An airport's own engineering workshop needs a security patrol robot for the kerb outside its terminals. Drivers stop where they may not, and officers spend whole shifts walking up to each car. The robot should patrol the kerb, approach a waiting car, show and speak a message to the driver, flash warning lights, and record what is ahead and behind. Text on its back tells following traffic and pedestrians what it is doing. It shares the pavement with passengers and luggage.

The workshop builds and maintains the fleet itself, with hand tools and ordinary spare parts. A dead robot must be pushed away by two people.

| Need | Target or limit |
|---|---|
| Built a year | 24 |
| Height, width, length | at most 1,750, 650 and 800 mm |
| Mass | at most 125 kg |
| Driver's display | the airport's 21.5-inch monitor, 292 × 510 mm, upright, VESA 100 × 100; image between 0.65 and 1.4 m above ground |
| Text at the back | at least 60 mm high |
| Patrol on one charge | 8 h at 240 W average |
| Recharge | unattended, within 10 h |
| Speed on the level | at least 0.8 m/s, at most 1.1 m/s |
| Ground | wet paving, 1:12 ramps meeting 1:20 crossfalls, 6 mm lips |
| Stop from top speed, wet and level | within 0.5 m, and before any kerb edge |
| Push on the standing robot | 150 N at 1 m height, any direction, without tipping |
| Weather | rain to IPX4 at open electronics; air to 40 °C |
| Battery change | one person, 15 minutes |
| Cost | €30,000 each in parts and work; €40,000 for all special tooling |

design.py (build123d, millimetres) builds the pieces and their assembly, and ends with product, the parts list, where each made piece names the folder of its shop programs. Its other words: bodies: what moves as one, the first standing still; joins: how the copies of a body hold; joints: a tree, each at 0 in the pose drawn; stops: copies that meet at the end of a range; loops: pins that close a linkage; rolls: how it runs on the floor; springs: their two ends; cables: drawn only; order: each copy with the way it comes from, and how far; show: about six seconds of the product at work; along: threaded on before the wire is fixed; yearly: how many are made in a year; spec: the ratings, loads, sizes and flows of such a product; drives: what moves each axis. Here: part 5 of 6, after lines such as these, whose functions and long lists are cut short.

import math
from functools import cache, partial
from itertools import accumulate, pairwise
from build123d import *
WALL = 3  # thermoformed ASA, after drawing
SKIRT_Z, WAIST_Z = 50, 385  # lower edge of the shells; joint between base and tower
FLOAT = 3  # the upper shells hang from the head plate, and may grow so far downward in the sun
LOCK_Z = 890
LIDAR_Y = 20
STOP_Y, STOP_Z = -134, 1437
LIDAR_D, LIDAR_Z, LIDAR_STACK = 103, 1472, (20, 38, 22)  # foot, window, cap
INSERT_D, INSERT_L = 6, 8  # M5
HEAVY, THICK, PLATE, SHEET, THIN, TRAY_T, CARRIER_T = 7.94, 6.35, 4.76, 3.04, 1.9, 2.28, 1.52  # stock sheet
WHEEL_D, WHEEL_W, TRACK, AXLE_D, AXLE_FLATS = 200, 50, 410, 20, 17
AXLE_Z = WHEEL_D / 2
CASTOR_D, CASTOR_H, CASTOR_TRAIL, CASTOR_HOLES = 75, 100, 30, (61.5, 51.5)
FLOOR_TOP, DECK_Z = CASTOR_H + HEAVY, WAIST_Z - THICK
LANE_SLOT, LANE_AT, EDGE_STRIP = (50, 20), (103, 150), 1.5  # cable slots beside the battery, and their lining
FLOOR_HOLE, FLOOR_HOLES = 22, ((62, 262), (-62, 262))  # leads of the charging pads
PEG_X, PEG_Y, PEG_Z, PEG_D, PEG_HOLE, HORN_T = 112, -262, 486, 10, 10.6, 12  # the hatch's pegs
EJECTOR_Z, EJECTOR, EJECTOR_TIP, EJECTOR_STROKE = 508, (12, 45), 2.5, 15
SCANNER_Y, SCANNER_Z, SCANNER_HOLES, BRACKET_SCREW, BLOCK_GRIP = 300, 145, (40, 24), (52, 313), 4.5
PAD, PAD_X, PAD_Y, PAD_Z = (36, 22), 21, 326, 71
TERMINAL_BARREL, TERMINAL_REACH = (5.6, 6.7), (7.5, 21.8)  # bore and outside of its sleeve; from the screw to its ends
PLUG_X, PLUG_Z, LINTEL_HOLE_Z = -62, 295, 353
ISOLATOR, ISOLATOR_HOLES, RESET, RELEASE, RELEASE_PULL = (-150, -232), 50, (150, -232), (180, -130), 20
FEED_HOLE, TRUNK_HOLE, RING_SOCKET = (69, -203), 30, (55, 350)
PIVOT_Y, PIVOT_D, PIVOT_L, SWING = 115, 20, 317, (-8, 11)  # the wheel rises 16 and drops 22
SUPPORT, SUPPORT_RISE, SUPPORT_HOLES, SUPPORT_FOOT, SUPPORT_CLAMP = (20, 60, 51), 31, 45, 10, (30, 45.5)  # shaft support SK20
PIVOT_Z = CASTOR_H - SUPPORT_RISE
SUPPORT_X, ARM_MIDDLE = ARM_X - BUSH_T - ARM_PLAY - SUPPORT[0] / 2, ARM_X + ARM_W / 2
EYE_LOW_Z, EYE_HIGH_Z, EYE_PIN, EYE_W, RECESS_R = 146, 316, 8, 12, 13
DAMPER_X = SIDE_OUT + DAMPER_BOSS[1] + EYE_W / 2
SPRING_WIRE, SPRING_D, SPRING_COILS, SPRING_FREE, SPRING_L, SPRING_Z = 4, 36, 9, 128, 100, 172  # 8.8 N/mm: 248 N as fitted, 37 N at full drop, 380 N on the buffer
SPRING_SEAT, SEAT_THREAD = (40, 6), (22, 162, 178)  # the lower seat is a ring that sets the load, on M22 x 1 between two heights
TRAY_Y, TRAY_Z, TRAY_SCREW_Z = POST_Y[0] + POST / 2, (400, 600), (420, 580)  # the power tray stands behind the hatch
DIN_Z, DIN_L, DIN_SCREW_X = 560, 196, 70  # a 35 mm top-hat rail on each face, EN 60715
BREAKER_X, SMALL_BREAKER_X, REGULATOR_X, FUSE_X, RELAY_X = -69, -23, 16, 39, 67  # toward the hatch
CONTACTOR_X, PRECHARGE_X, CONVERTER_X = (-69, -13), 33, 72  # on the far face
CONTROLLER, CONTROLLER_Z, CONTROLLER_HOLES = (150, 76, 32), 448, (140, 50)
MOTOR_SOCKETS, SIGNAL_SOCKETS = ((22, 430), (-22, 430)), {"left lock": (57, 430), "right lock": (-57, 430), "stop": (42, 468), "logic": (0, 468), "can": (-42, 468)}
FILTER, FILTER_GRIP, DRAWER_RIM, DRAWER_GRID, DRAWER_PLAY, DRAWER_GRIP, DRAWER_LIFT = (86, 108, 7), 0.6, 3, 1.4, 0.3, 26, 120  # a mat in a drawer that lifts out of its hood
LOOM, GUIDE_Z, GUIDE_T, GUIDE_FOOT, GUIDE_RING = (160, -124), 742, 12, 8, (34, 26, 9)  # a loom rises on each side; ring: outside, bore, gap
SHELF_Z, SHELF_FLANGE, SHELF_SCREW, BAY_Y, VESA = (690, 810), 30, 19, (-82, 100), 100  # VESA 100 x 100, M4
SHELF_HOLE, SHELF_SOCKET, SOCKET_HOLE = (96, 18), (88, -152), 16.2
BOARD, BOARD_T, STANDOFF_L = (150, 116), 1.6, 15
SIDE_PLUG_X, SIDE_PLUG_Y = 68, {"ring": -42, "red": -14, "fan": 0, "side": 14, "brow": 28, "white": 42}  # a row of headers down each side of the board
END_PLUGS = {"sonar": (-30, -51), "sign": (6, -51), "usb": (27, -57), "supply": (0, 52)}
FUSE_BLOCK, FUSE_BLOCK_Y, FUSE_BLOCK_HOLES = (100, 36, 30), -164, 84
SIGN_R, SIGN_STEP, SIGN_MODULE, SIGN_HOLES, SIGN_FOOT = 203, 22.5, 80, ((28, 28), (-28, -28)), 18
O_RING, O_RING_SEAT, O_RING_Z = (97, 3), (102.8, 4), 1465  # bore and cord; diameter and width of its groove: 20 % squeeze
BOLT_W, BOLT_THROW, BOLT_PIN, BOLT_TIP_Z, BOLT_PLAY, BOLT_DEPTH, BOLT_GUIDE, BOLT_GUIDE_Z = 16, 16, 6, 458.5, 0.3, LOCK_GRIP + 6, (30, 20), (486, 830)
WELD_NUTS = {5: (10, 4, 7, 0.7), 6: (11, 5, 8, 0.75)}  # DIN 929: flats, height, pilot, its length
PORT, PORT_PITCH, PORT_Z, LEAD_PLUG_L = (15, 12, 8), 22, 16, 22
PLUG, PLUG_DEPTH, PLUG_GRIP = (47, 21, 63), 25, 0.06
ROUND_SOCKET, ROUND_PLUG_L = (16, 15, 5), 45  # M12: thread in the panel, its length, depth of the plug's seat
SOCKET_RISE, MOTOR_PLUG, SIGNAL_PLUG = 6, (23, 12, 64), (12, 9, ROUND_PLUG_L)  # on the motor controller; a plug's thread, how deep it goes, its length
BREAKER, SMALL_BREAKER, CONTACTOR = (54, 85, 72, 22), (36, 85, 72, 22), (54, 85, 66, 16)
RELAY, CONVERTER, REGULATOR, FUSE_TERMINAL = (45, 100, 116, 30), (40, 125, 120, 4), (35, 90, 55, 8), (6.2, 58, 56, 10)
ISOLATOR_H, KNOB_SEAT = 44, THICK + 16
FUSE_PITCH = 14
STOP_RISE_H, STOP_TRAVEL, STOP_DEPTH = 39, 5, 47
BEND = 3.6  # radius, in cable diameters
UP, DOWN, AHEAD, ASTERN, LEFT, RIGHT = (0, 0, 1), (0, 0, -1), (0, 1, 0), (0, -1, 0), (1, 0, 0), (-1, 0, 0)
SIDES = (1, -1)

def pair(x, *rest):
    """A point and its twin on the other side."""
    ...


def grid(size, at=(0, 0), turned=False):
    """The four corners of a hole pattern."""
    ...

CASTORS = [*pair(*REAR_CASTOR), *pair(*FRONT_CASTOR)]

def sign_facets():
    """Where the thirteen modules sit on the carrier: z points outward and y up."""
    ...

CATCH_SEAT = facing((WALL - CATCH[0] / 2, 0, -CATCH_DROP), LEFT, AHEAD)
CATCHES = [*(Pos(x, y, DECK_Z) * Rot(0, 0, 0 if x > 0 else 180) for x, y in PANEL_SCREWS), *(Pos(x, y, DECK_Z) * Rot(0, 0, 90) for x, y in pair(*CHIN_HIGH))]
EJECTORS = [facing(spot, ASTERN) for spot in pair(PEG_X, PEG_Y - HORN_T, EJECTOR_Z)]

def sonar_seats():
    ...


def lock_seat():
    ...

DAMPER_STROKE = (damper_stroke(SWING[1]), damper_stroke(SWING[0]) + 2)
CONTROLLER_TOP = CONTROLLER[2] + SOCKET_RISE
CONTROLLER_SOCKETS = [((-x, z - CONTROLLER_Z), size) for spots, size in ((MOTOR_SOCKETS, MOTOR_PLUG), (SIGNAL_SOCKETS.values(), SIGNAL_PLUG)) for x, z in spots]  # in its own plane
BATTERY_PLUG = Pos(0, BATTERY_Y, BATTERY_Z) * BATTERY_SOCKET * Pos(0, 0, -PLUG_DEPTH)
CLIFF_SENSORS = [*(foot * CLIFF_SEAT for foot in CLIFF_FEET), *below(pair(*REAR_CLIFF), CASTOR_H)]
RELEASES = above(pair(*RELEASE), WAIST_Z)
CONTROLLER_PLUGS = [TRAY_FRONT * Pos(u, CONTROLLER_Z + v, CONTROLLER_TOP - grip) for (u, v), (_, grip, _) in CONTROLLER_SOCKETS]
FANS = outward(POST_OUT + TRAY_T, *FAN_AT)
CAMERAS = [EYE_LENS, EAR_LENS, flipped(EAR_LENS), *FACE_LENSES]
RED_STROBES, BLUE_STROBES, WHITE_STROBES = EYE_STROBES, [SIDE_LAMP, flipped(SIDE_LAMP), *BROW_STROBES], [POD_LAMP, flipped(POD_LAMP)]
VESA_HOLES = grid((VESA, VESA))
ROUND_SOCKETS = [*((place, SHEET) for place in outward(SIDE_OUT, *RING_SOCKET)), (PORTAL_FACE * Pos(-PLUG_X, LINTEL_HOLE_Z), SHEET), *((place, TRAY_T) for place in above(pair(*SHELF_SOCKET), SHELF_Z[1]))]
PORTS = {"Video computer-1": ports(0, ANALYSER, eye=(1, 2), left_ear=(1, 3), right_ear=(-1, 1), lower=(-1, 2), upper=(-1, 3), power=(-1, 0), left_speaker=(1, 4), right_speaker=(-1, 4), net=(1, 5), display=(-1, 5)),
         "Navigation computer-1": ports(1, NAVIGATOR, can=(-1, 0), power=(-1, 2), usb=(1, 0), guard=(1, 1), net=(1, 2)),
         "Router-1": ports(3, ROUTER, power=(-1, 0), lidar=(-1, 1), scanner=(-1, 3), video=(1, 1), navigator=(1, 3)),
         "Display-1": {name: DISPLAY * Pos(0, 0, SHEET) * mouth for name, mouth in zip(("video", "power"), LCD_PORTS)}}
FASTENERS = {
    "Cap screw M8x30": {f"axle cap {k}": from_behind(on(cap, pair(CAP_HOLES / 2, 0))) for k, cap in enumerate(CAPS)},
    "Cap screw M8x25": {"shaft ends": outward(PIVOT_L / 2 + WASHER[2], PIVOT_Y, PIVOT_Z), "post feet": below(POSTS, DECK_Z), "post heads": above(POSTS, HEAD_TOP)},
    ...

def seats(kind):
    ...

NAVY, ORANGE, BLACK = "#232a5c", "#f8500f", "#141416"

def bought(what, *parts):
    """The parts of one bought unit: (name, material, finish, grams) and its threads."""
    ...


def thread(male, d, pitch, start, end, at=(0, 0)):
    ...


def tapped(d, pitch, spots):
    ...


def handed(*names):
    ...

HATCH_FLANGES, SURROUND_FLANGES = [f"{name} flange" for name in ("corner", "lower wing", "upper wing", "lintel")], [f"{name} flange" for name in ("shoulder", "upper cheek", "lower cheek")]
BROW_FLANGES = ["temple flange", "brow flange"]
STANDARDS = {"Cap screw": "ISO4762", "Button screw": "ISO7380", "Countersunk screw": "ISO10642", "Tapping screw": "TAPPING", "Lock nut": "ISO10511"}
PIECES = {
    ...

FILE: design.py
    **bought("coil-over oil damper, 194 between eyes extended, 41 stroke, with end stops and a spring-closed lock-out valve, 24 V 6 W, IP65", ("Damper body", "steel", "blackened steel", 260),
             ("Damper rod", "steel", "chrome", 125, thread(True, SEAT_THREAD[0], 1, *SEAT_THREAD[1:])),
             ("Spring seat", "aluminium", "aluminium", 17, thread(False, SEAT_THREAD[0], 1, SPRING_Z - SPRING_SEAT[1], SPRING_Z + 5))),
    **bought("flanged plain bush 20 x 23 x 16.5, flange 30, plastic", ("Pivot bush", "filled pa6 with solid lubricant", "dark grey plastic", 3)),
    **bought("ground stainless shaft 20 h6 x 317, hardened, tapped M8 at both ends",
             ("Pivot shaft", "stainless steel 420", "stainless steel", 755, *(thread(False, 8, 1.25, s * PIVOT_L / 2, s * (PIVOT_L / 2 - 28)) for s in SIDES))),
    **bought("shaft support SK20, with clamping slit", ("Shaft support", "aluminium", "aluminium", 70, {"male": False, "d": 5, "pitch": 0.8, "from": [0, -1, SUPPORT_CLAMP[1]], "to": [0, -SUPPORT_CLAMP[0] / 2, SUPPORT_CLAMP[1]]})),
    **bought("large washer 8.4 x 24 x 2, ISO 7093", ("Washer", "stainless steel 304", "stainless steel", 6.3)),
    **bought("round spacer 8 x 5.3 x 24, nickel-plated brass", ("Pad sleeve", "brass", "nickel", 5.7)),
    **bought("large washer 5.3 x 15 x 1, ISO 7093, nickel-plated brass", ("Pad washer", "brass", "nickel", 1.3)),
    **bought("insulated crimp lug with a 5.3 mm eye, for 6 mm2 wire, 48 A", ("Pad terminal", "copper, tinned", "tin", 1.6)),
    **bought("spring lock washer M5, DIN 127 B, 5.1 x 9.2 x 1.2", ("Spring washer", "stainless steel", "stainless steel", 0.4)),
    **bought("twist-lock pull cable with T-handle, 20 stroke, for a 12 mm hole", ("Brake release", "zinc steel", "zinc steel", 26, thread(True, 12, 1, 0, -20)), ("Brake release handle", "zinc steel", "red plastic", 30),
             ("Brake release nut", "zinc steel", "zinc steel", 4.3, thread(False, 12, 1, 0, 4))),
    **bought("spring ejector 12 x 45, 15 stroke, 15 to 25 N", ("Ejector", "acetal", "black plastic", 7), ("Ejector pin", "acetal", "black plastic", 1.4)),
    **bought("locating pin 8 x 24 with a cone tip, stud M5", ("Foot pin", "stainless steel 304", "stainless steel", 9, thread(True, 5, 0.8, 0, -6))),
    **bought("conical rubber buffer 20 x 15, stud M6", ("Buffer", "rubber", "black rubber", 9, thread(True, 6, 1, 0, -6))),
    **bought("shoulder screw 6 x 16, M5, ISO 7379, 12.9", ("Foot screw", "alloy steel 12.9", "blackened steel", 7.3, thread(True, 5, 0.8, -2, -9.5))),
    **bought("shoulder screw 8 x 12, M6, ISO 7379, 12.9", ("Eye screw", "alloy steel 12.9", "blackened steel", 11.9, thread(True, 6, 1, -2.6, -11))),
    **bought("hexagon weld nut M6, DIN 929, unplated", ("Weld nut M6", "mild steel", "black paint", 3.2, thread(False, 6, 1, -WELD_NUTS[6][3], WELD_NUTS[6][1]))),
    **bought("hexagon weld nut M5, DIN 929, unplated", ("Weld nut M5", "mild steel", "black paint", 2.2, thread(False, 5, 0.8, -WELD_NUTS[5][3], WELD_NUTS[5][1]))),
    **bought("T-slot nut for profile, slot 8, M5, with a spring ball that keeps its place, steel", ("Slot nut", "mild steel", "zinc steel", 14.3, thread(False, 5, 0.8, 1.2, -6.4))),
    **bought("brass spacer 15 long, tapped M4 right through", ("Standoff", "brass", "brass", 3.8, thread(False, 4, 0.7, 0, STANDOFF_L))),
    **bought("socket cap screw 1/4-20 x 5/8", ("Lidar screw", "stainless steel", "stainless steel", 6, thread(True, 6.35, 1.27, 0, -15.9))),
    **bought("rubber grommet for a 30 mm hole, 30 x 24, 6.4 mm panel", ("Deck grommet", "rubber", "black rubber", 4.5)),
    **bought("rubber grommet for a 30 mm hole, 30 x 24, 8 mm panel", ("Head grommet", "rubber", "black rubber", 5)),
    **bought("rubber grommet for a 22 mm hole, 22 x 17, 8 mm panel", ("Floor grommet", "rubber", "black rubber", 3)),
    **bought("rubber edge strip for 3 mm sheet, cut to 160 long", ("Edge strip", "rubber", "black rubber", 3)),
    **bought("rubber grommet for a 30 mm hole, 30 x 24, 2.3 mm panel", ("Shelf grommet", "rubber", "black rubber", 3.2)),
    **bought("rubber grommet for a 22 mm hole, 22 x 17, 3 mm panel", ("Bulkhead grommet", "rubber", "black rubber", 2)),
    **bought("blind rubber grommet for a 12 mm hole, 3 mm panel", ("Blind grommet", "rubber", f"{NAVY} rubber", 1)),
    "Catch grommet": {"bought": "rubber grommet for a 12 mm hole, 12 x 8, 3 mm panel", "material": "rubber", "finish": "black rubber", "grams": 1.03, "flexible": True},
    **{name: entry for name, length, grams in (("Hatch seal", 3000, 32), ("Surround seal", 2600, 28), ("Brow seal", 1450, 16), ("Arch seal", 600, 6))
       for name, entry in bought(f"self-adhesive soft EPDM foam strip 9 x 6, 10 kPa at 25 %, cut to {length} long", (name, "EPDM foam", "black rubber", grams)).items()},
    **bought("self-adhesive EPDM foam gasket 44 x 16 x 3, slit for the lead", ("Lamp gasket", "EPDM foam", "black rubber", 0.3)),
    **bought("bead of MS polymer sealant", ("Dome bead", "rubber", "black rubber", 25)),
    **{name: entry for name, colour, grams in (("Collar bead", NAVY, 0.3), ("Left neck bead", NAVY, 1), ("Right neck bead", NAVY, 1), ("Lip bead", ORANGE, 0.3), ("Soffit bead", ORANGE, 0.1),
                                               ("Face bead", BLACK, 5), ("Left bib bead", ORANGE, 1), ("Right bib bead", ORANGE, 1), ("Lead bead", BLACK, 3))
       for name, entry in bought(f"MS polymer sealant, as {name.lower()}", (name, "rubber", f"{colour} rubber", grams)).items()},
    **bought("flat PVC ventilation duct 110 x 54, cut to 562 long", ("Air duct", "PVC", "white plastic", 375)),
    **bought("sealed M12 panel socket, keyed, 60 V 4 A", ("Round socket", "nickel brass", "nickel", 18, thread(True, ROUND_SOCKET[0], 1.5, 0, -ROUND_SOCKET[1]), thread(False, 12, 1, 4, -ROUND_SOCKET[2])),
             ("Round socket nut", "nickel brass", "nickel", 2.8, thread(False, ROUND_SOCKET[0], 1.5, 0, 3))),
    **bought("sealed M12 plug, keyed, moulded on its lead, 60 V 4 A", ("Round plug", "pa6", "black plastic", 12, thread(True, 12, 1, 0, 9))),
    **bought("sealed M23 hybrid plug, keyed, moulded on its lead: three 40 A contacts, brake and encoder", ("Motor plug", "nickel brass", "nickel", 95, thread(True, MOTOR_PLUG[0], 1, 0, MOTOR_PLUG[1]))),
    **bought("keyed latching plug, moulded on its lead", ("Lead plug", "pa6", "black plastic", 5)),
    **bought("lithium battery pack 25.6 V 90 Ah, sealed, with 100 A fuse, protection board, thermistor and a switched charge input", ("Battery", "aluminium", "dark grey paint", 18000)),
    **bought("two-pole keyed battery plug 120 A, with two 20 A contacts for charging", ("Battery plug", "PC", "grey plastic", 85)),
    **bought("battery disconnect switch, two-pole, 48 V 100 A", ("Disconnect switch", "pa6", "black plastic", 170, *(thread(False, 5, 0.8, 0, -12, (0, s * ISOLATOR_HOLES / 2)) for s in SIDES)),
             ("Disconnect shaft", "brass", "brass", 34, thread(False, 4, 0.7, THICK + 14, THICK + 4)), ("Disconnect knob", "pa6", "red plastic", 16)),
    **bought("stainless reset button for a 19 mm hole, 5 A", ("Reset switch", "stainless steel 304", "stainless steel", 21.6, thread(True, 19, 1, 0, -16)),
             ("Reset button", "stainless steel 304", "stainless steel", 3.6), ("Reset nut", "nickel brass", "nickel", 4.2, thread(False, 19, 1, 0, 3))),
    **bought("top-hat rail 35 x 7.5, EN 60715", ("DIN rail", "zinc steel", "zinc steel", 66)),
    **bought("DC circuit breaker 80 A, two-pole, with surge arrester, clip for top-hat rail", ("Main breaker", "pa6", "light grey plastic", 340)),
    **bought("DC circuit breaker 16 A, two-pole, clip for top-hat rail", ("Electronics breaker", "pa6", "light grey plastic", 230)),
    **bought("DC-DC regulator, 18 to 36 V in, 24 V 30 W out, clip for top-hat rail", ("Regulator", "pa6", "grey plastic", 120)),
    **bought("DC contactor 100 A, two-pole, coil 24 V with mirror contact, clip for top-hat rail", ("Contactor", "pa6", "grey plastic", 380)),
    **bought("precharge unit: two-pole relay, coil 24 V, with a 10 ohm 25 W resistor, clip for top-hat rail", ("Precharge unit", "pa6", "grey plastic", 130)),
    **bought("fuse terminal with a 5 x 20 fuse, 2 A, clip for top-hat rail", ("Fuse terminal", "pa6", "black plastic", 18)),
    **bought("configurable safety relay 24 V, twelve inputs, ten outputs, timers, monitored reset, USB link, clip for top-hat rail", ("Safety relay", "pa6", "yellow plastic", 260)),
    **bought("DC-DC converter 24 V to 12 V, 240 W, fused, clip for top-hat rail", ("Converter", "aluminium", "aluminium", 760)),
    **bought("two-channel servo motor controller 24 V, 15 A and 40 A peak each, CAN, own 24 V logic supply, inputs for safe stop, speed and direction, four brake outputs",
             ("Motor controller", "aluminium", "black paint", 600, *tapped(4, 0.7, grid(CONTROLLER_HOLES)),
              *(thread(False, d, 1, CONTROLLER_TOP, CONTROLLER_TOP - grip, at) for at, (d, grip, _) in CONTROLLER_SOCKETS))),
    **bought("fanless navigation computer 12 V 25 W, VESA 100", ("Navigation computer", "aluminium", "black paint", 1500, *tapped(4, 0.7, VESA_HOLES))),
    **bought("fanless video computer 12 V 40 W with stereo amplifier, VESA 100", ("Video computer", "aluminium", "dark grey paint", 2400, *tapped(4, 0.7, VESA_HOLES))),
    **bought("dual-band Wi-Fi and LTE router with a five-port passive PoE switch, 12 V 7 W", ("Router", "aluminium", "dark grey paint", 520, *tapped(4, 0.7, VESA_HOLES))),
    **bought("blade fuse block, six ways with a negative bus, 32 V 65 A", ("Fuse block", "pa6", "black plastic", 110, *tapped(4, 0.7, pair(FUSE_BLOCK_HOLES / 2, 0)))),
    **bought("open-frame LCD monitor 21.5 inch, 12 V 25 W, VESA 100", ("Display", "steel and glass", "#16224e plastic", 3600, *tapped(4, 0.7, VESA_HOLES))),
    **bought("axial fan 120 x 120 x 25 with brushless motor, 12 V 4 W", ("Fan frame", "pbt, glass-filled", "black plastic", 101), ("Fan rotor", "pbt, glass-filled", "dark grey plastic", 70)),
    **bought("washable filter foam, 30 pores an inch, 7 thick, cut to 87 x 109", ("Fan filter", "foam", "black rubber", 2)),
    **bought("weatherproof 3 inch loudspeaker, 4 ohm, 10 W", ("Speaker", "zinc steel", "black paint", 178)),
    **bought("3D lidar, 16 lines, 360 degrees, 12 V 8 W, IP67, with scan motor", ("Lidar foot", "aluminium", "#55585e paint", 300, thread(False, 6.35, 1.27, 0, 8)),
             ("Lidar window", "PC", "#0b2f3c plastic", 30), ("Lidar cap", "aluminium", "#55585e paint", 170), ("Lidar rotor", "aluminium", "black paint", 330)),
    **bought("2D safety laser scanner, 270 degrees, switchable fields, two safety outputs and Ethernet, 24 V 4 W, IP67", ("Laser scanner", "aluminium", "black plastic", 250, *tapped(3, 0.5, grid(SCANNER_HOLES)))),
    **bought("laser cliff sensor with a switching output, range 1 m, 24 V 0.5 W, sealed", ("Cliff sensor", "ABS", "black plastic", 8)),
    **bought("ultrasonic sensor 12 V 0.2 W, RS-485, sealed, in a rubber sleeve", ("Sonar", "rubber", "black plastic", 14)),
    **bought("bullet camera 5 MP, 2.8 mm lens, USB 5 V 1 W, IP67", ("Camera", "aluminium", "black plastic", 30)),
    **bought("LED strobe lamp, four red LEDs, 12 V 3 W, sealed", ("Red strobe lamp", "PC", "#e0281e plastic", 22)),
    **bought("LED strobe lamp, four blue LEDs, 12 V 3 W, sealed", ("Blue strobe lamp", "PC", "#4a6cf0 plastic", 22)),
    **bought("LED strobe lamp, four white LEDs, 12 V 3 W, sealed", ("White strobe lamp", "PC", "white plastic", 22)),
    **bought("LED ring lamp 204 mm, blue, 12 V 1.5 W, self-adhesive", ("LED ring", "FR4", "white plastic", 25)),
    **bought("LED matrix module 8 x 8 red, 10 mm pitch, 12 V 1 W, with link cable", ("LED sign module", "PC", "#2a1214 plastic", 60, *tapped(3, 0.5, SIGN_HOLES))),
    **bought("mushroom emergency stop for a 22 mm hole, latching, two NC contacts", ("Stop switch", "pa6", "black plastic", 14, thread(True, 22, 1.5, -0.5, -13)), ("Stop button", "pa6", "red plastic", 14),
             ("Stop nut", "pa6", "grey plastic", 4, thread(False, 22, 1.5, -WALL, -WALL - 6)), ("Stop contacts", "pa6", "grey plastic", 28)),
    **bought("quarter-turn key lock for a 19 mm hole, with a 35 mm two-point cam and its rod pin", ("Lock barrel", "zinc die-cast", "nickel", 17.6, thread(True, 19, 1, 0, -16)),
             ("Lock plug", "zinc die-cast", "zinc steel", 27), ("Lock nut", "zinc steel", "zinc steel", 3.2, thread(False, 19, 1, 0, 3))),
    "Insert M5": {"bought": f"INSERT M5x{INSERT_L}"},
    "O-ring": {"bought": f"ORING {O_RING[0]}x{O_RING[1]}"},
    "Clinch nut M4": {"bought": "CLINCH M4"},
    "Dowel": {"bought": "ISO2338 4x12"},
    **{kind: {"bought": f"{STANDARDS[family]} {size}"} for kind in FASTENERS for family, _, size in [kind.rpartition(" ")] if family in STANDARDS},
}


def copies(name, *numbers):
    return [f"{name}-{n}" for n in numbers]


def job(name):
    """The copies that do one job, with their places."""
    for kind, jobs in FASTENERS.items():
        if name in jobs:
            first = sum(len(places) for places in list(jobs.values())[:list(jobs).index(name)])
            return [(f"{kind}-{first + k}", place) for k, place in enumerate(jobs[name], 1)]


def named(name):
    return [copy for copy, _ in job(name)]


def way(place, sign=1):
    return [round(sign * v, 5) for v in Plane(place).z_dir]


def put(what, direction=None, travel=0):
    """One step. A piece's name stands for its first copy."""
    names = [name if name[0] == "@" or name not in PIECES else f"{name}-1" for name in ([what] if isinstance(what, str) else what)]
    return {"put": names, **({"from": list(direction), "travel": travel} if direction else {})}


def fasten(name, travel=30):
    """One step for each way that a job's fasteners come from."""
    ways = {}
    for copy, place in job(name):
        ways.setdefault(tuple(way(place)), []).append(copy)
    return [put(names, direction, travel) for direction, names in ways.items()]


def reach_in(names, *path):
    """A step whose way in has several legs, from its place outward."""
    return {"put": names, "path": [list(leg) for leg in path]}


def group(name, *steps):
    return {"group": name, "steps": list(steps)}


def each(name, places, travel, first=1):
    """Copies that go in one by one, each along the z of its place."""
    return [put(f"{name}-{k}", way(place), travel) for k, place in enumerate(places, first)]


def with_nuts(copy):
    """A piece with its weld nuts or inserts."""
    return group(copy, put(copy), *fasten(copy, 15))


HANDS, OUT, IN = ("left", "right"), (LEFT, RIGHT), (RIGHT, LEFT)
HUB_FIXED = [[f"Hub stator-{n}", f"Hub brake and encoder-{n}", *copies("Hub bearing", n, n + 2)] for n in (1, 2)]
HUB_TURNING = [[f"Hub rotor-{n}", f"Tyre-{n}"] for n in (1, 2)]
HATCH = ["Hatch-1", "Hatch rail-1", "Left wing peg-1", "Right wing peg-1", "Bolt guide-1", "Lock barrel-1", "Lock nut-1"]

BODIES, JOINTS, DRIVES, LOOPS, STOPS, SPRINGS = {"frame": ["Floor-1"]}, [], [], [], [], []
for k, (hand, s) in enumerate(zip(HANDS, SIDES)):
    n, arm = k + 1, f"{hand.title()} swing arm-1"
    BODIES.update({f"{hand} arm": [arm, *copies("Pivot bush", n, n + 2), f"Axle cap-{n}", f"Eye screw-{n}", *HUB_FIXED[k], *named(f"axle cap {k}")],
                   f"{hand} wheel": HUB_TURNING[k], f"{hand} damper": [f"Damper body-{n}"], f"{hand} rod": [f"Damper rod-{n}", f"Spring seat-{n}"], f"{hand} fan": [f"Fan rotor-{n}"],
                   f"{hand} release": [f"Brake release handle-{n}"], f"{hand} ejector": [f"Ejector pin-{n}"]})
    JOINTS += [{"name": f"{hand} swing", "type": "hinge", "on": "frame", "moves": f"{hand} arm", "at": [s * ARM_MIDDLE, PIVOT_Y, PIVOT_Z], "axis": LEFT, "range": list(SWING),
                "holds_by": "load"},  # the ground holds the wheel up against its spring
               {"name": f"{hand} wheel", "type": "hinge", "on": f"{hand} arm", "moves": f"{hand} wheel", "at": [s * TRACK / 2, 0, AXLE_Z], "axis": LEFT},
               {"name": f"{hand} damper eye", "type": "hinge", "on": "frame", "moves": f"{hand} damper", "at": [s * DAMPER_X, 0, EYE_HIGH_Z], "axis": LEFT},
               {"name": f"{hand} damper stroke", "type": "slide", "on": f"{hand} damper", "moves": f"{hand} rod", "at": [s * DAMPER_X, 0, EYE_LOW_Z], "axis": UP, "range": list(DAMPER_STROKE)},
               {"name": f"{hand} fan", "type": "hinge", "on": "frame", "moves": f"{hand} fan", "at": list(FANS[k].position), "axis": LEFT},
               {"name": f"{hand} brake release", "type": "slide", "on": "frame", "moves": f"{hand} release", "at": list(RELEASES[k].position), "axis": UP, "range": [0, RELEASE_PULL],
                "holds_by": [f"Brake release handle-{n}", f"Brake release-{n}"]},
               {"name": f"{hand} ejector", "type": "slide", "on": "frame", "moves": f"{hand} ejector", "at": list(EJECTORS[k].position), "axis": ASTERN, "range": [0, EJECTOR_STROKE],
                "after": {"lock": 90, "hatch": EJECTOR_STROKE}, "holds_by": [f"Ejector pin-{n}", f"Ejector-{n}"]}]
    DRIVES += [{"joint": f"{hand} wheel", "by": [f"Hub stator-{n}", f"Hub rotor-{n}"], "rated": 7, "peak": 18, "speed": 570, "brake": True},  # held to 1 m/s ahead, and a quarter of that astern
               {"joint": f"{hand} fan", "by": [f"Fan frame-{n}", f"Fan rotor-{n}"], "rated": 0.008, "peak": 0.016, "speed": 15000}]
    LOOPS.append({"between": [f"{hand} rod", f"{hand} arm"], "at": [s * DAMPER_X, 0, EYE_LOW_Z], "axis": LEFT})
    STOPS += [{"joint": f"{hand} swing", "at": at, "between": ends} for at, ends in zip(SWING, ([arm, named("arm buffers")[k]], [f"Damper rod-{n}", f"Damper body-{n}"]))]
    SPRINGS.append({"copy": f"Wheel spring-{n}", "from": [f"{hand} rod", [s * DAMPER_X, 0, SPRING_Z]], "to": [f"{hand} damper", [s * DAMPER_X, 0, SPRING_Z + SPRING_L]]})
for n, (x, y) in enumerate(CASTORS, 1):
    BODIES.update({f"fork {n}": [f"Castor fork-{n}"], f"castor {n}": [f"Castor wheel-{n}"]})
    JOINTS += [{"name": f"swivel {n}", "type": "hinge", "on": "frame", "moves": f"fork {n}", "at": [x, y, CASTOR_H], "axis": UP},
               {"name": f"castor {n}", "type": "hinge", "on": f"fork {n}", "moves": f"castor {n}", "at": [x, y - CASTOR_TRAIL, CASTOR_D / 2], "axis": LEFT}]
BODIES.update({"scan head": ["Lidar rotor-1"], "hatch": HATCH, "cam": ["Lock plug-1"], "bolt": ["Sill bolt-1"], "stop button": ["Stop button-1"], "reset button": ["Reset button-1"],
               "disconnect knob": ["Disconnect shaft-1", "Disconnect knob-1", *named("knob")]})
JOINTS += [{"name": "lidar scan", "type": "hinge", "on": "frame", "moves": "scan head", "at": [0, LIDAR_Y, LIDAR_Z + 40], "axis": UP},
           {"name": "hatch", "type": "slide", "on": "frame", "moves": "hatch", "at": [0, PEG_Y, PEG_Z], "axis": ASTERN, "range": [0, 400], "after": {"lock": 90}, "comes_out": True},
           {"name": "lock", "type": "hinge", "on": "hatch", "moves": "cam", "at": list(lock_seat().position), "axis": way(lock_seat()), "range": [0, 90], "holds_by": ["Lock plug-1", "Lock barrel-1"]},
           {"name": "sill bolt", "type": "slide", "on": "hatch", "moves": "bolt", "at": list((lock_seat() * Pos(0, BOLT_GUIDE_Z[0] - LOCK_Z, -BOLT_DEPTH - SHEET / 2)).position),
            "axis": [round(v, 5) for v in Plane(lock_seat()).y_dir], "range": [0, BOLT_THROW]},
           {"name": "stop", "type": "slide", "on": "frame", "moves": "stop button", "at": [0, STOP_Y, STOP_Z], "axis": AHEAD, "range": [0, STOP_TRAVEL], "holds_by": ["Stop button-1", "Stop switch-1"]},
           {"name": "reset", "type": "slide", "on": "frame", "moves": "reset button", "at": [*RESET, WAIST_Z], "axis": DOWN, "range": [0, 2.5], "holds_by": ["Reset button-1", "Reset switch-1"]},
           {"name": "disconnect", "type": "hinge", "on": "frame", "moves": "disconnect knob", "at": [*ISOLATOR, WAIST_Z], "axis": UP, "range": [0, 90], "holds_by": ["Disconnect shaft-1", "Disconnect switch-1"]}]
DRIVES.append({"joint": "lidar scan", "by": ["Lidar foot-1", "Lidar rotor-1"], "rated": 0.02, "peak": 0.05, "speed": 7200})
LOOPS.append({"between": ["bolt", "cam"], "type": "slot", "at": list((lock_seat() * Pos(0, -BOLT_THROW, -BOLT_DEPTH - SHEET / 2)).position), "axis": way(lock_seat()), "along": LEFT})


def joined(how, host, *others):
    return [[put(other)["put"][0], put(host)["put"][0], how] for other in others]


JOINS = [
    # projection welds
    *[join for kind in ("Weld nut M5", "Weld nut M6") for host in FASTENERS[kind] for join in joined("weld", host, *named(host))],
    # MIG fillet and plug welds
    *[join for k in (1, 2) for join in joined("weld", f"Slot liner-{k}", *copies("Slot baffle", 1, 2))],
    *joined("weld", "Floor", "Left wall", "Right wall", "Battery pan", "Bulkhead", "Rear bulkhead"),
    *[join for k in (1, 2) for join in joined("weld", f"Battery hold-down-{k}", "Bulkhead", "Rear bulkhead")],
    *[join for k, wall in enumerate(handed("wall"), 1) for join in joined("weld", wall, f"Bump bracket-{k}", f"Damper boss-{k}", "Bulkhead", "Rear bulkhead", *copies("Slot liner", 1, 2))],
    # elastic adhesive, for nylon, windows, lamps and cameras
    *joined("glue", "Skirt", *handed("door jamb"), "Sonar tray"), *joined("glue", "Battery door", "Door rail", "Door tongue"), *joined("glue", "Nose", "Nose rail"), *joined("glue", "Chin", "Chin rail", "Chin foot"),
    *joined("glue", "Hatch", "Hatch rail", "Bolt guide", *handed("wing peg")),
    *[join for k, hand in enumerate(("Left", "Right")) for join in (
        *joined("glue", f"{hand} side panel", f"Light ring-{k + 1}", *copies("Panel block", 2 * k + 1, 2 * k + 2), *copies("Panel stud", 2 * k + 1, 2 * k + 2)),
        *joined("glue", f"Light ring-{k + 1}", f"LED ring-{k + 1}", f"Round cover-{k + 1}"), *joined("glue", f"Fan elbow-{k + 1}", f"Air duct-{k + 1}"),
        *joined("glue", f"{hand} flank", *(f"{hand} {name}" for name in ("collar strap", "neck strap", "wing socket", "vent", "ear"))),
        *joined("glue", f"{hand} cheek", "Band window", *(f"{hand} {name}" for name in ("lip strap", "bib strap", "lower face strap", "upper face strap", "strobe holder"))),
        *joined("glue", f"{hand} dome cleat", "Dome", "Crown"))],
    *joined("glue", "Collar", "Collar rail", *handed("collar strap")), *joined("glue", "Collar rail", *copies("Ejector", 1, 2)), *joined("glue", "Neck", "Eye bezel", *handed("eye tray", "neck strap")),
    *joined("glue", "Eye bezel", *handed("eye tray")), *joined("glue", "Bib", "Bib rail", "Sill strap", *handed("bib strap")), *joined("glue", "Band window", "Lip", "Soffit"), *joined("glue", "Lip", *handed("lip strap")),
    *joined("glue", "Display face", "Display window", "Brow tray", "Upper camera cup", "Lower camera cup", "Sill strap", *handed("lamp pod", "lower face strap", "upper face strap")),
    *joined("glue", "Charging block", *named("pad sleeves")), *joined("glue", "Pedestal", "Dome", "Crown"), *joined("glue", "Dome bead", "Dome", "Crown"), *joined("glue", "Lead bead", "Pedestal"),
    *[join for k, host in enumerate(("Eye bezel", "Left ear", "Right ear", "Upper camera cup", "Lower camera cup"), 1) for join in joined("glue", host, f"Camera-{k}")],
    # flanges: to their shells, and end to end
    *joined("glue", "Collar", "Sill flange", *handed("corner flange")), *[join for host in ("Neck", "Eye bezel") for join in joined("glue", host, *handed("lintel flange"))],
    *joined("glue", "Lip", "Lip flange", *handed("shoulder flange")),
    *joined("glue", "Soffit", "Soffit flange", *handed("temple flange")), *joined("glue", "Display face", *handed("arch flange")),
    *[join for hand in ("Left", "Right") for shell, names in (("flank", HATCH_FLANGES[:3]), ("cheek", (*SURROUND_FLANGES, *BROW_FLANGES))) for join in joined("glue", f"{hand} {shell}", *(f"{hand} {name}" for name in names))],
    *[join for hand in ("Left", "Right") for middle, names in (("Sill flange", HATCH_FLANGES), ("Lip flange", SURROUND_FLANGES), ("Soffit flange", BROW_FLANGES))
      for a, b in pairwise((middle, *(f"{hand} {name}" for name in names))) for join in joined("glue", a, b)],
    *joined("glue", *handed("arch flange")),
    # sealant in the bonded joints
    *[join for n, hand in enumerate(("Left", "Right"), 1) for bead, shell, other in (("Collar", "Collar", "flank"), ("Lip", "Lip", "cheek"), ("Soffit", "Soffit", "cheek"))
      for join in joined("glue", f"{bead} bead-{n}", shell, f"{hand} {other}")],
    *joined("glue", "Face bead", "Display face", "Bib", *handed("cheek")),
    *[join for hand in ("Left", "Right") for join in (*joined("glue", f"{hand} bib bead", "Bib", f"{hand} cheek"), *joined("glue", f"{hand} neck bead", "Neck", f"{hand} flank"))],
    # self-adhesive; the shells that come off bear on the strips' plain face
    *joined("glue", "Hatch seal", "Sill flange", "Eye bezel", *handed(*HATCH_FLANGES)), *joined("glue", "Surround seal", "Lip flange", *handed(*SURROUND_FLANGES)),
    *joined("glue", "Brow seal", "Soffit flange", *handed(*BROW_FLANGES)), *joined("glue", "Arch seal", *handed("arch flange")),
    *[join for k, host in enumerate((*handed("eye tray", "strobe holder"), "Brow tray", "Brow tray", *handed("lamp pod")), 1) for join in joined("glue", host, f"Lamp gasket-{k}")],
    # The inserts are knurled and melted in
    *[join for kind in ("Insert M5", "Clinch nut M4") for host in FASTENERS[kind] for join in joined("press", host, *named(host))],
    # Bushes and dowels are sold oversize for an H7 bore, and are captive too; they are drawn size on size
    *[join for k, arm in enumerate(handed("swing arm")) for join in joined("press", arm, *copies("Pivot bush", k + 1, k + 3))], *joined("press", "Mast plate", *copies("Dowel", 1, 2)),
    *joined("press", "Sonar tray", *copies("Sonar", 1, 2, 3, 4)),
    *[join for n, hood in enumerate(handed("fan hood"), 1) for join in (*joined("press", f"Filter drawer-{n}", f"Fan filter-{n}"), *joined("rests", hood, f"Filter drawer-{n}"))],
    *[join for k, held in enumerate((*copies("Panel stud", 1, 2, 3, 4), *copies("Chin rail", 1, 1)), 1) for join in (*joined("snap", f"Cover catch-{k}", f"Catch grommet-{k}"), *joined("snap", f"Catch grommet-{k}", held))],
    # Plugs are held by their sprung contacts and latches
    *joined("press", "Battery", "Battery plug"), *[join for host, mouths in PORTS.items() for name in mouths for join in joined("press", host, *named(f"{host} {name}"))],
    *joined("clamp", "Pivot shaft", *copies("Shaft support", 1, 2)),
    *joined("clamp", "DIN rail-1", "Main breaker", "Electronics breaker", "Regulator", "Fuse terminal", "Safety relay"), *joined("clamp", "DIN rail-2", "Converter", "Precharge unit", *copies("Contactor", 1, 2)),
]


def castor(k):
    """Each screw is brought in from beside the fork."""
    screws = named(f"castor {k}")
    return [put([f"Castor plate-{k + 1}", f"Castor fork-{k + 1}", f"Castor wheel-{k + 1}"], DOWN, 40),
            *(reach_in(names, (0, 0, -12), (10 * s, 0, 0), (0, 0, -110)) for names, s in zip((screws[:2], screws[2:]), SIDES))]


def swing_arm(k):
    n, hand = k + 1, HANDS[k]
    return [group(f"{hand} arm", put(f"{hand.title()} swing arm"), put(f"Pivot bush-{n}", OUT[k], 20), put(f"Pivot bush-{n + 2}", IN[k], 20)), put(f"@{hand} arm", DOWN, 180)]


def drive(k):
    """Damper, spring and hub motor of one side."""
    n, strut = k + 1, f"{HANDS[k]} strut"
    return [group(strut, put([f"Damper body-{n}", f"Damper rod-{n}"]), put(f"Wheel spring-{n}", DOWN, 150), put(f"Spring seat-{n}", DOWN, 50)), put(f"@{strut}", OUT[k], 130), put(copies("Eye screw", n, n + 2), OUT[k], 110),
            put([*HUB_FIXED[k], *HUB_TURNING[k]], DOWN, 220), put(f"Axle cap-{n}", DOWN, 100), *fasten(f"axle cap {k}", 40)]


def round_socket(k):
    """In the base, the nut comes down from above before it is run on."""
    place, nut = ROUND_SOCKETS[k][0], f"Round socket nut-{k + 1}"
    return [put(f"Round socket-{k + 1}", way(place), 20), reach_in([nut], way(place, -40), (0, 0, 60)) if place.position.Z < DECK_Z else put(nut, DOWN, 40)]


def under_shelf(name):
    """Screws that come in from each end, between the two shelves."""
    return [reach_in([copy], way(place, 30), (0, math.copysign(80, place.position.Y), 0)) for copy, place in job(name)]


def plug_in(host, names, travel=20):
    return [step for name in names for step in fasten(f"{host} {name}", travel)]


def vent_plate(k):
    n, hand = k + 1, HANDS[k]
    return [group(f"{hand} vent plate", put(f"Vent plate-{n}"), *fasten(f"Vent plate-{n}", 15), put([f"Fan frame-{n}", f"Fan rotor-{n}"], OUT[k], 20),
                  put(f"Speaker-{n}", OUT[k], 80), *fasten(f"speaker {k}"), *fasten(f"speaker nuts {k}", 20), put(f"{hand.title()} fan hood", OUT[k], 40), *fasten(f"fan {k}", 80),
                  put(f"Fan elbow-{n}", IN[k], 80), *fasten(f"elbow {k}")),
            put(f"@{hand} vent plate", OUT[k], 140), *fasten(f"vent plate {k}")]


def side_panel(k):
    n, hand = k + 1, HANDS[k]
    blocks, studs = (copies(name, 2 * k + 1, 2 * k + 2) for name in ("Panel block", "Panel stud"))
    return [*map(with_nuts, blocks),
            group(f"{hand} panel", put(f"{hand.title()} side panel"), put(f"Light ring-{n}", IN[k], 40), put(f"LED ring-{n}", IN[k], 40), put(f"Round cover-{n}", OUT[k], 20),
                  *(put(f"@{name}", IN[k], 40) for name in blocks), put(studs, IN[k], 60)),
            put(f"Round plug-{n}", OUT[k], 120), put(f"@{hand} panel", OUT[k], 80)]


def from_inside(name, travel=60, ahead=0):
    """A left and a right piece, each from the middle outward; one for a rear corner comes from ahead too."""
    return [put(piece, [round(v, 5) for v in Vector(-s, ahead, 0).normalized()], travel) for s, piece in zip(SIDES, handed(name))]


def sealant(*names):
    return [{"put": [name], "in_place": "poured"} for name in names]


CAMERA_PORTS = ("eye", "left_ear", "right_ear", "lower", "upper")
ORDER = [
    # base
    *map(with_nuts, ("Left wall-1", "Right wall-1", "Rear bulkhead-1", "Scanner bracket-1")),
    put("Floor"), put("Battery pan", UP, 40), put(["@Rear bulkhead-1", "Bulkhead"], UP, 60), put(copies("Battery hold-down", 1, 2), UP, 80),
    put("@Left wall-1", LEFT, 140), put("@Right wall-1", RIGHT, 140),
    *(put([f"Bump bracket-{k + 1}", f"Damper boss-{k + 1}"], OUT[k], 110) for k in (0, 1)), put(copies("Slot liner", 1, 2), AHEAD, 240), put(copies("Slot baffle", 1, 2), ASTERN, 15),
    put([*copies("Edge strip", 1, 2), "Bulkhead grommet"], ASTERN, 15), put(copies("Floor grommet", 1, 2), UP, 20),
    put("Bulkhead grommet-2", LEFT, 15), put("Bulkhead grommet-3", RIGHT, 15),  # once the frame is coated
    *round_socket(0), *round_socket(1), *round_socket(2), *castor(0), *castor(1), *castor(2), *castor(3), *fasten("arm buffers", 12),
    put(copies("Shaft support", 1, 2), DOWN, 60), *fasten("supports", 40), *swing_arm(0), *swing_arm(1), put("Pivot shaft", LEFT, 400), *fasten("shaft washers", 80), *fasten("shaft ends", 100), *fasten("shaft clamps", 40),
    *drive(0), *drive(1),
    group("scanner", put("@Scanner bracket-1"), put("Laser scanner", UP, 20), *fasten("scanner")), put("@scanner", AHEAD, 100),
    group("charging pads", put("Charging block"), *fasten("pad sleeves"), put(copies("Charging pad", 1, 2), AHEAD, 15), *fasten("pads", 50),
          *(step for name in ("washers", "terminals", "spring washers", "nuts") for step in fasten(f"pad {name}", 20))),
    put("@charging pads", DOWN, 110), *fasten("charging block", 110),
    *(group(f"cliff sensor {k}", put(f"Cliff mount-{k + 1}"), put(f"Cliff sensor-{k + 1}", way(CLIFF_SENSORS[k]), 20), *fasten(f"cliff sensor {k}")) for k in (0, 1)),
    put(["@cliff sensor 0", "@cliff sensor 1"], UP, 160), *fasten("cliff mounts"), put(copies("Cliff sensor", 3, 4), DOWN, 110), *fasten("rear cliff sensors"),
    group("power", put("Power tray"), put("DIN rail-1", ASTERN, 20), put("DIN rail-2", AHEAD, 20), *fasten("din rail"), *fasten("din nuts", 20),
          *(put(unit, LEFT, 210) for unit in ("Main breaker", "Electronics breaker", "Regulator", "Fuse terminal", "Safety relay", "Contactor-1", "Contactor-2", "Precharge unit", "Converter")),
          put("Motor controller", AHEAD, 130), *fasten("controller")),
    # The tower is built as a cage: the posts are screwed sideways to the shelves, and then find their places on the deck.
    *(group(post, put(post), put(named(post), UP, 760)) for post in FASTENERS["Slot nut"]),
    group("lower shelf", put("Shelf-1"), put(copies("Shelf grommet", 1, 2), UP, 20), put(["Navigation computer", "Video computer"], UP, 20), *fasten("bay 0"), *fasten("bay 1"),
          *plug_in("Navigation computer-1", PORTS["Navigation computer-1"]), *plug_in("Video computer-1", [name for name in PORTS["Video computer-1"] if name not in CAMERA_PORTS])),

    group("upper shelf", put("Shelf-2"), put(copies("Shelf grommet", 3, 4), UP, 20), *round_socket(3), *round_socket(4), put(copies("Standoff", 1, 2, 3, 4), UP, 20), *fasten("standoffs"),
          put("Interface board", UP, 20), *fasten("board"), put("Router", UP, 30), *fasten("bay 3"), *plug_in("Router-1", PORTS["Router-1"]), put("Fuse block", UP, 40), *fasten("fuse block")),
    *(group(f"catch {k}", put(f"Cover catch-{k}"), *fasten(f"Cover catch-{k}", 15), put(f"Catch grommet-{k}", way(place * CATCH_SEAT), 30)) for k, place in enumerate(CATCHES, 1)),
    group("deck", put("Deck"), put([f"@catch {k}" for k in range(1, len(CATCHES) + 1)], DOWN, 20), *fasten("catches"), put(copies("Deck grommet", 1, 2), UP, 20),
          put(["Disconnect switch", "Disconnect shaft"], DOWN, 50), *fasten("isolator"), put("Disconnect knob", UP, 40), *fasten("knob"),
          put(["Reset switch", "Reset button"], UP, 50), put("Reset nut", DOWN, 50), *fasten("foot pins")),
    group("head plate", put("Head plate"), put("Head grommet", UP, 20), put(copies("Pillar", 1, 2, 3, 4), UP, 20), *fasten("pillar feet")),
    group("tower", put("@lower shelf"), put(["@Post-1", "@Post-2"], LEFT, 40), *fasten("shelf 0"), put("@upper shelf", RIGHT, 260), *under_shelf("shelf 2"),
          put(["@Post-3", "@Post-4"], RIGHT, 40), *fasten("shelf 1"), *under_shelf("shelf 3"), put("@deck", DOWN, 60), *fasten("post feet", 40),
          reach_in(["@power"], (0, 130, 0), (400, 0, 0)), *fasten("power tray"), put(copies("Loom guide", 1, 2), AHEAD, 20), *fasten("guides"), *vent_plate(0), *vent_plate(1),
          *(put([f"Brake release-{n}", f"Brake release handle-{n}"], UP, 60) for n in (1, 2)), put(copies("Brake release nut", 1, 2), DOWN, 60),
          put("Display plate", AHEAD, 130), *fasten("display plate"), put("Display", AHEAD, 130), *fasten("lcd"), *plug_in("Display-1", PORTS["Display-1"]),
          put("@head plate", UP, 140), *fasten("post heads", 40), put(copies("Air duct", 1, 2), UP, 580)),
    put("@tower", UP, 80), *(reach_in(named("deck")[4 * k:4 * k + 4], (0, 0, 190), (200 * s, 0, 0)) for k, s in enumerate(SIDES)),
    put([*copies("Motor plug", 1, 2), *copies("Round plug", 6, 7, 8, 9, 10)], AHEAD, 60),
    # lower shells
    *map(with_nuts, ("Left door jamb-1", "Right door jamb-1", "Sonar tray-1", "Nose rail-1", "Chin foot-1", "Eye bezel-1", "Pedestal-1")),
    group("skirt", put("Skirt"), put(["@Left door jamb-1", "@Right door jamb-1"], AHEAD, 160), put("@Sonar tray-1", AHEAD, 160), *each("Sonar", sonar_seats(), 50)),
    put("Round plug-3", ASTERN, 180), put("@skirt", ASTERN, 160),
    group("nose", put("Nose"), put("@Nose rail-1", ASTERN, 170)), put("@nose", AHEAD, 160), *fasten("lower shells"), *fasten("skirt top"),
    # Navy frame. Each strap is bonded to one shell first, and the next shell is laid on it.
    group("collar rail", put("Collar rail"), *(put([f"Ejector-{n}", f"Ejector pin-{n}"], ASTERN, 60) for n in (1, 2))),
    group("neck", put("Neck"), put("@Eye bezel-1", AHEAD, 120), put(handed("eye tray"), AHEAD, 100)),
    group("navy frame", put("Collar"), *from_inside("collar strap"), put("Left flank", LEFT, 80), put("Right flank", RIGHT, 80), *from_inside("neck strap"), put("@neck", ASTERN, 220),
          *sealant(*copies("Collar bead", 1, 2), "Left neck bead-1", "Right neck bead-1"), put("Sill flange", AHEAD, 60),
          *from_inside("corner flange", 30, 2), put(handed("lintel flange"), AHEAD, 30), *from_inside("lower wing flange", 30), *from_inside("upper wing flange", 30),
          put("Hatch seal", ASTERN, 400), put("@collar rail", AHEAD, 520), *from_inside("vent"), *from_inside("wing socket"),
          put("Left ear", LEFT, 60), put("Right ear", RIGHT, 60), *fasten("ears"), *each("Camera", CAMERAS[:3], 50),
          *each("Lamp gasket", RED_STROBES, 30), *each("Red strobe lamp", RED_STROBES, 30), *fasten("eye strobes")),
    reach_in(["@navy frame"], (0, 0, 1 - FLOAT), (0, -560, 0)), *fasten("neck"), reach_in(named("collar"), (0, 0, 140), (0, -100, 0)), reach_in(named("vents"), (0, 0, 40), (0, 400, 0)),
    # orange surround
    *(group(f"pod {k}", put(pod), put(f"Lamp gasket-{k + 7}", AHEAD, 30), put(f"White strobe lamp-{k + 1}", AHEAD, 30), *fasten(f"pod strobe {k}")) for k, pod in enumerate(handed("lamp pod"))),
    group("bib", put("Bib"), put("Bib rail", ASTERN, 200), put(handed("bib strap"), ASTERN, 120)),
    group("surround", put("Display face"), put("Display window", ASTERN, 170), put("Brow tray", ASTERN, 170), put(["Upper camera cup", "Lower camera cup"], ASTERN, 170),
          put(["@pod 0", "@pod 1"], AHEAD, 160), *fasten("pods"), put(["Sill strap", *handed("lower face strap", "upper face strap")], ASTERN, 170), put("@bib", AHEAD, 160),
          put("Left cheek", LEFT, 100), put("Right cheek", RIGHT, 100), *from_inside("strobe holder"), *from_inside("lip strap"), put("Band window", ASTERN, 240), put(["Lip", "Soffit"], ASTERN, 240),
          *sealant("Face bead-1", "Left bib bead-1", "Right bib bead-1", *copies("Lip bead", 1, 2), *copies("Soffit bead", 1, 2)), put(["Lip flange", "Soffit flange"], AHEAD, 60),
          *(step for name in (*SURROUND_FLANGES, *BROW_FLANGES) for step in from_inside(name, 30, 2 if name in (SURROUND_FLANGES[0], BROW_FLANGES[0]) else 0)),
          *(put(name, ASTERN, 60) for name in handed("arch flange")), put("Surround seal", DOWN, 800), put("Brow seal", UP, 130), put("Arch seal", UP, 130),
          *each("Camera", CAMERAS[3:], 50, 4), *each("Lamp gasket", BLUE_STROBES, 30, 3), *each("Blue strobe lamp", BLUE_STROBES, 30), *fasten("blue strobes")),
    put("@surround", UP, 1080), *fasten("cheeks", 260),
    group("sign", put("Sign carrier"), *each("LED sign module", sign_facets(), 30), *fasten("modules")), put("@sign", UP, 320), *fasten("sign"),
    # The top of the head comes down on the pillars, and is screwed to them from above.
    group("mast", put("Mast plate"), put(copies("Dowel", 1, 2), UP, 20)),
    group("spine", put("@Pedestal-1"), put(["Stop switch", "Stop button"], ASTERN, 40), put("Stop nut", AHEAD, 20), put("Stop contacts", AHEAD, 20), put("O-ring", UP, 10), put("@mast", DOWN, 80), *fasten("pedestal"),
          put(["Lidar foot", "Lidar window", "Lidar cap", "Lidar rotor"], UP, 30), put("Lidar screw", DOWN, 60), *sealant("Lead bead-1"), reach_in(["Lead cover-1"], (0, 0, 26), (0, -120, 0)), *fasten("lead cover")),
    group("cap", put("Dome"), put(handed("dome cleat"), DOWN, 40), put("Crown", UP, 180), *sealant("Dome bead-1"), put("@spine", UP, 120)), put("@cap", UP, 260),
    *fasten("pillar heads", 130), put(copies("Blind grommet", 1, 2, 3, 4), UP, 110),
    # The covers' leads are plugged in through the hatch opening.
    reach_in(copies("Round plug", 4, 5), (0, 0, 15), (0, -200, 0)), *plug_in("Video computer-1", CAMERA_PORTS, 160),
    # Chin and side panels go on under the finished tower.
    group("chin", put("Chin"), put(["Chin rail", "@Chin foot-1"], ASTERN, 170)), put("@chin", AHEAD, 180), reach_in(named("chin"), (0, 0, -15), (0, 80, 0)), *side_panel(0), *side_panel(1), *fasten("panels"),
    # battery, door, filters and hatch
    put("Battery", ASTERN, 500), group("strap", put("Battery strap"), *fasten("battery buffers", 12)), put("@strap", ASTERN, 220), *fasten("strap", 220), put("Battery plug", ASTERN, 240),
    group("door", put("Battery door"), put(["Door rail", "Door tongue"], AHEAD, 60)), reach_in(["@door"], (0, 0, -13), (0, -120, 0)), *fasten("door"),
    *(group(f"filter {k}", put(f"Filter drawer-{k + 1}"), put(f"Fan filter-{k + 1}", OUT[k], 15)) for k in (0, 1)), reach_in(["@filter 0", "@filter 1"], (0, 0, DRAWER_LIFT), (0, -480, 0)),
    group("bolt", put("Sill bolt"), *(put(guide, [-round(v, 5) for v in Plane(lock_seat()).y_dir], travel) for guide, travel in (("Bolt guide", 400), ("Hatch rail", 80)))),
    group("hatch", put("Hatch"), *from_inside("wing peg"), put("Lock barrel", way(lock_seat()), 40), *(put(part, way(lock_seat(), -1), 40) for part in ("Lock nut", "Lock plug")),
          put("@bolt", way(lock_seat(), -1), 80)),
    put("@hatch", ASTERN, 400),  # it goes on with the key turned a quarter, and is then locked
]


# ---------------------------------------------------------------- harness
RED_WIRE, BLACK_WIRE, POWER, DATA, SAFETY, EARTH = "red plastic", "black plastic", "black rubber", "grey plastic", "yellow plastic", "green plastic"
BOARD_TOP, PLUG_TAIL, SWITCH_Z = SHELF_Z[1] + STANDOFF_L + BOARD_T, (BATTERY_PLUG * Pos(0, 0, PLUG[2])).position.Y, DECK_Z - ISOLATOR_H
OVER_BATTERY = 336  # the reset's lead crosses the battery's way out at this height


def cable(d, finish, *corners, start=("frame", 0)):
    """Straight runs between corners, joined by bends. start: the body that carries its first few points."""
    corners = [Vector(corner) for corner in corners]
    ways = [(b - a).normalized() for a, b in zip(corners, corners[1:])]
    points = [(corners[0], ways[0])]
    for corner, into, away in zip(corners[1:], ways, ways[1:]):
        r, half = BEND * d, math.radians(into.get_angle(away) / 2)
        points += [(corner - into * r * math.tan(half), into), (corner + (away - into) * (r * math.tan(half / 2) / 2 / math.cos(half)), (into + away).normalized()), (corner + away * r * math.tan(half), away)]
    points.append((corners[-1], ways[-1]))
    return {"d": d, "finish": finish, "through": [[start[0] if k < start[1] else "frame", [round(v, 2) for v in p], [round(v, 4) for v in w]] for k, (p, w) in enumerate(points)]}


def lead(place, back, reach, aside=0):
    """Where a lead leaves the back of a unit, and the point that far behind it."""
    return [(place * Pos(aside, 0, -back - by)).position for by in (0, reach)]


def din(x, unit, end, depth, reach):
    """A terminal in the top (1) or bottom (-1) of a rail unit, that far astern of the tray, and the point that far beyond it."""
    return [(x, TRAY_Y - depth, DIN_Z + end * (unit[1] / 2 + by)) for by in (0, reach)]


def plug(host, name, x, z):
    """The last three points of a cable that comes from that height, that far from the middle, into its plug in a port."""
    tail = (PORTS[f"{host}-1"][name] * Pos(0, 0, LEAD_PLUG_L - PORT[2])).position
    x = math.copysign(x, tail.X)
    return [(x, tail.Y, z), (x, tail.Y, tail.Z), tail]


def round_plug(k, reach):
    """The last two points of a lead into its M12 plug."""
    return lead(ROUND_SOCKETS[k][0], ROUND_SOCKET[2] - ROUND_PLUG_L, -reach)[::-1]


def behind_socket(k, reach):
    return lead(ROUND_SOCKETS[k][0], ROUND_SOCKET[1], reach)


def controller(name, y, z):
    """The last three points of a cable that comes from that height, that far ahead, into a plug on the motor controller."""
    k = [*HANDS, *SIGNAL_SOCKETS].index(name)
    tail = (CONTROLLER_PLUGS[k] * Pos(0, 0, CONTROLLER_SOCKETS[k][1][2])).position
    return [(tail.X, y, z), (tail.X, y, tail.Z), tail]


def header(name, z, s=1):
    """The last two points of a cable that comes from that height into a header of the interface board."""
    u, v = END_PLUGS[name] if name in END_PLUGS else (-s * SIDE_PLUG_X, SIDE_PLUG_Y[name])
    return [(-u, BAY_Y[0] - v, height) for height in (z, BOARD_TOP)]


def fuse(k, z, y=-8):
    return [((k - 2.5) * FUSE_PITCH, FUSE_BLOCK_Y + y, height) for height in (SHELF_Z[1] + FUSE_BLOCK[2], z)]


def riser(hole, s, angle, *heights, r=7.5):
    """Upright through a grommet or a guide, at an angle round its bore."""
    return [(s * (hole[0] + r * math.cos(math.radians(angle))), hole[1] + r * math.sin(math.radians(angle)), z) for z in heights]


def level(points, z):
    return [(point[0], point[1], z) for point in map(tuple, points)]


def into_relay(points):
    """A cable that rises into the underside of the safety relay."""
    return [*points, *level(points[-1:], DIN_Z - RELAY[1] / 2)]


navigator, video, router = (partial(plug, host) for host in ("Navigation computer", "Video computer", "Router"))
loom, feed, shaft = (partial(riser, hole) for hole in (LOOM, FEED_HOLE, SHELF_HOLE))

# 25.6 V, 80 A: battery (100 A fuse) > plug > disconnect > main breaker > two contactors in series > motor controller, on 10 mm2 wire: 31 A rated, 81 A for seconds.
#   The first contactor closes without load. The precharge unit then bridges the second with 10 ohm (2.6 A) for 0.5 s, and that closes on charged capacitors.
#   The controller gives each hub motor 15 A (40 A peak) and its brake 0.5 A, and reads its encoder and the brake's release switch, over one cable. It will not drive a released wheel.
#   It holds each damper's valve open with 0.25 A while the brakes are off.
# 25.6 V, 16 A: disconnect > electronics breaker > converter (10 A) and regulator (1 A). A trip of the main breaker leaves computers, radio and lamps alive.
#   The negative is tied to the frame at one point: from the converter to a screw of the power tray.
# 24 V, 1.2 A: regulator > 2 A fuse > the motor controller's logic, which keeps CAN, encoders and brake switches alive in any stop; and the safety relay > three coils, safety scanner, four cliff sensors.
#   Protective stop: scanner field or cliff sensor > relay > stop line. The controller brakes to rest and keeps its power; the contactors stay closed.
#   Only the way toward that sensor is then barred (safe direction): scanner and front pair bar travel ahead, the rear pair travel astern. The robot backs off at 0.25 m/s until the signal clears, and turns.
#   The navigation computer asks for field and direction over its link to the relay, and reads each sensor's state there; the relay gives the controller the speed limit that goes with the field.
#   Limits: 0.5 m/s2; 1 m/s on ground that gyro and map show level, 0.5 m/s where it falls by more than 1:50. A stop on a wet 1:12 ramp takes 0.24 m of the cliff sensors' 0.5 m.
#   Emergency stop: the stop button or a fault orders a ramp stop and, 0.5 s later, drops both contactors; brakes and dampers then close. It needs the reset.
# 29.2 V, 10 A: charging pads > the battery's switched charge input.
# 12 V, 20 A: converter > fuse block > navigation computer 2.1 A, video computer 3.4 A, display 2.1 A, router 1.3 A, interface board 4.1 A.
#   Router: lidar, fed 12 V over its Ethernet cable; scanner; both computers. Navigation computer: controller over CAN, interface board and safety relay over USB.
#   Video computer: five cameras (5 V, 1 A, USB), display, two speakers.
#   Interface board: a switch each for red, blue and white strobes, rings and fans; the sign; sonars over RS-485. Each lamp's lead dips and rises again, clear of the board, before it drops into its header.
# Each cable is drawn as one sheath. The small keyed plugs in the board's headers and the ties that hold cables to grommets and guides are not drawn
CABLES = []
for k, (s, wire) in enumerate(zip(SIDES, (RED_WIRE, BLACK_WIRE))):
    tap_y, row, pole, side = ISOLATOR[1] - 19 - 5 * s, -22 - 8 * s, 9 * s, ISOLATOR[0] + 22
    crimp = (seats("Pad terminal")[k] * Pos(TERMINAL_REACH[1], 0, TERMINAL_BARREL[0] / 2)).position
    CABLES += [
        cable(6.5, wire, (PLUG_X + 6 * s, PLUG_TAIL, PLUG_Z), (PLUG_X + 6 * s, tap_y, PLUG_Z), (ISOLATOR[0], tap_y, PLUG_Z), (ISOLATOR[0], tap_y, SWITCH_Z)),
        cable(6.5, wire, (side, tap_y + 5, 351), (side + 34 + 6 * s, tap_y + 5, 351), *feed(-1, -60 * s, 351, 430), *din(BREAKER_X + pole, BREAKER, -1, 40 + 4 * s, 35)[::-1]),
        cable(6.5, wire, *din(BREAKER_X + pole, BREAKER, 1, 30, 38), *din(CONTACTOR_X[0] + pole, CONTACTOR, 1, -92, 38)[1:], *din(CONTACTOR_X[0] + pole, CONTACTOR, -1, -92, 26)[1:],
              *din(CONTACTOR_X[0] + pole, CONTACTOR, -1, -42, 26)[::-1]),
        cable(6.5, wire, *din(CONTACTOR_X[0], CONTACTOR, 1, row, 24), *din(CONTACTOR_X[1], CONTACTOR, 1, row, 24)[::-1]),
        cable(6.5, wire, *din(CONTACTOR_X[1] + pole, CONTACTOR, -1, -14, DIN_Z - CONTACTOR[1] / 2 - CONTROLLER_Z - CONTROLLER[1] / 2)),
        cable(4, wire, crimp, (FLOOR_HOLES[k][0], crimp.Y, PAD_Z), *((*FLOOR_HOLES[k], z) for z in (PAD_Z, 136)), (s * LANE_AT[0], 175, 136), (s * LANE_AT[0], 130, 136), (s * 112, 105, 136), (s * 112, -100 - 6 * s, 136),
              (s * 112, -100 - 6 * s, 344 - 4 * s), (PLUG_X + 3 * s, -100 - 6 * s, 344 - 4 * s), (PLUG_X + 3 * s, -135, LINTEL_HOLE_Z), (PLUG_X + 3 * s, -160, LINTEL_HOLE_Z), (PLUG_X + 17 * s, -187, LINTEL_HOLE_Z - 12),
              (PLUG_X + 17 * s, -187, PLUG_Z), (PLUG_X + 17 * s, PLUG_TAIL, PLUG_Z)),
    ]
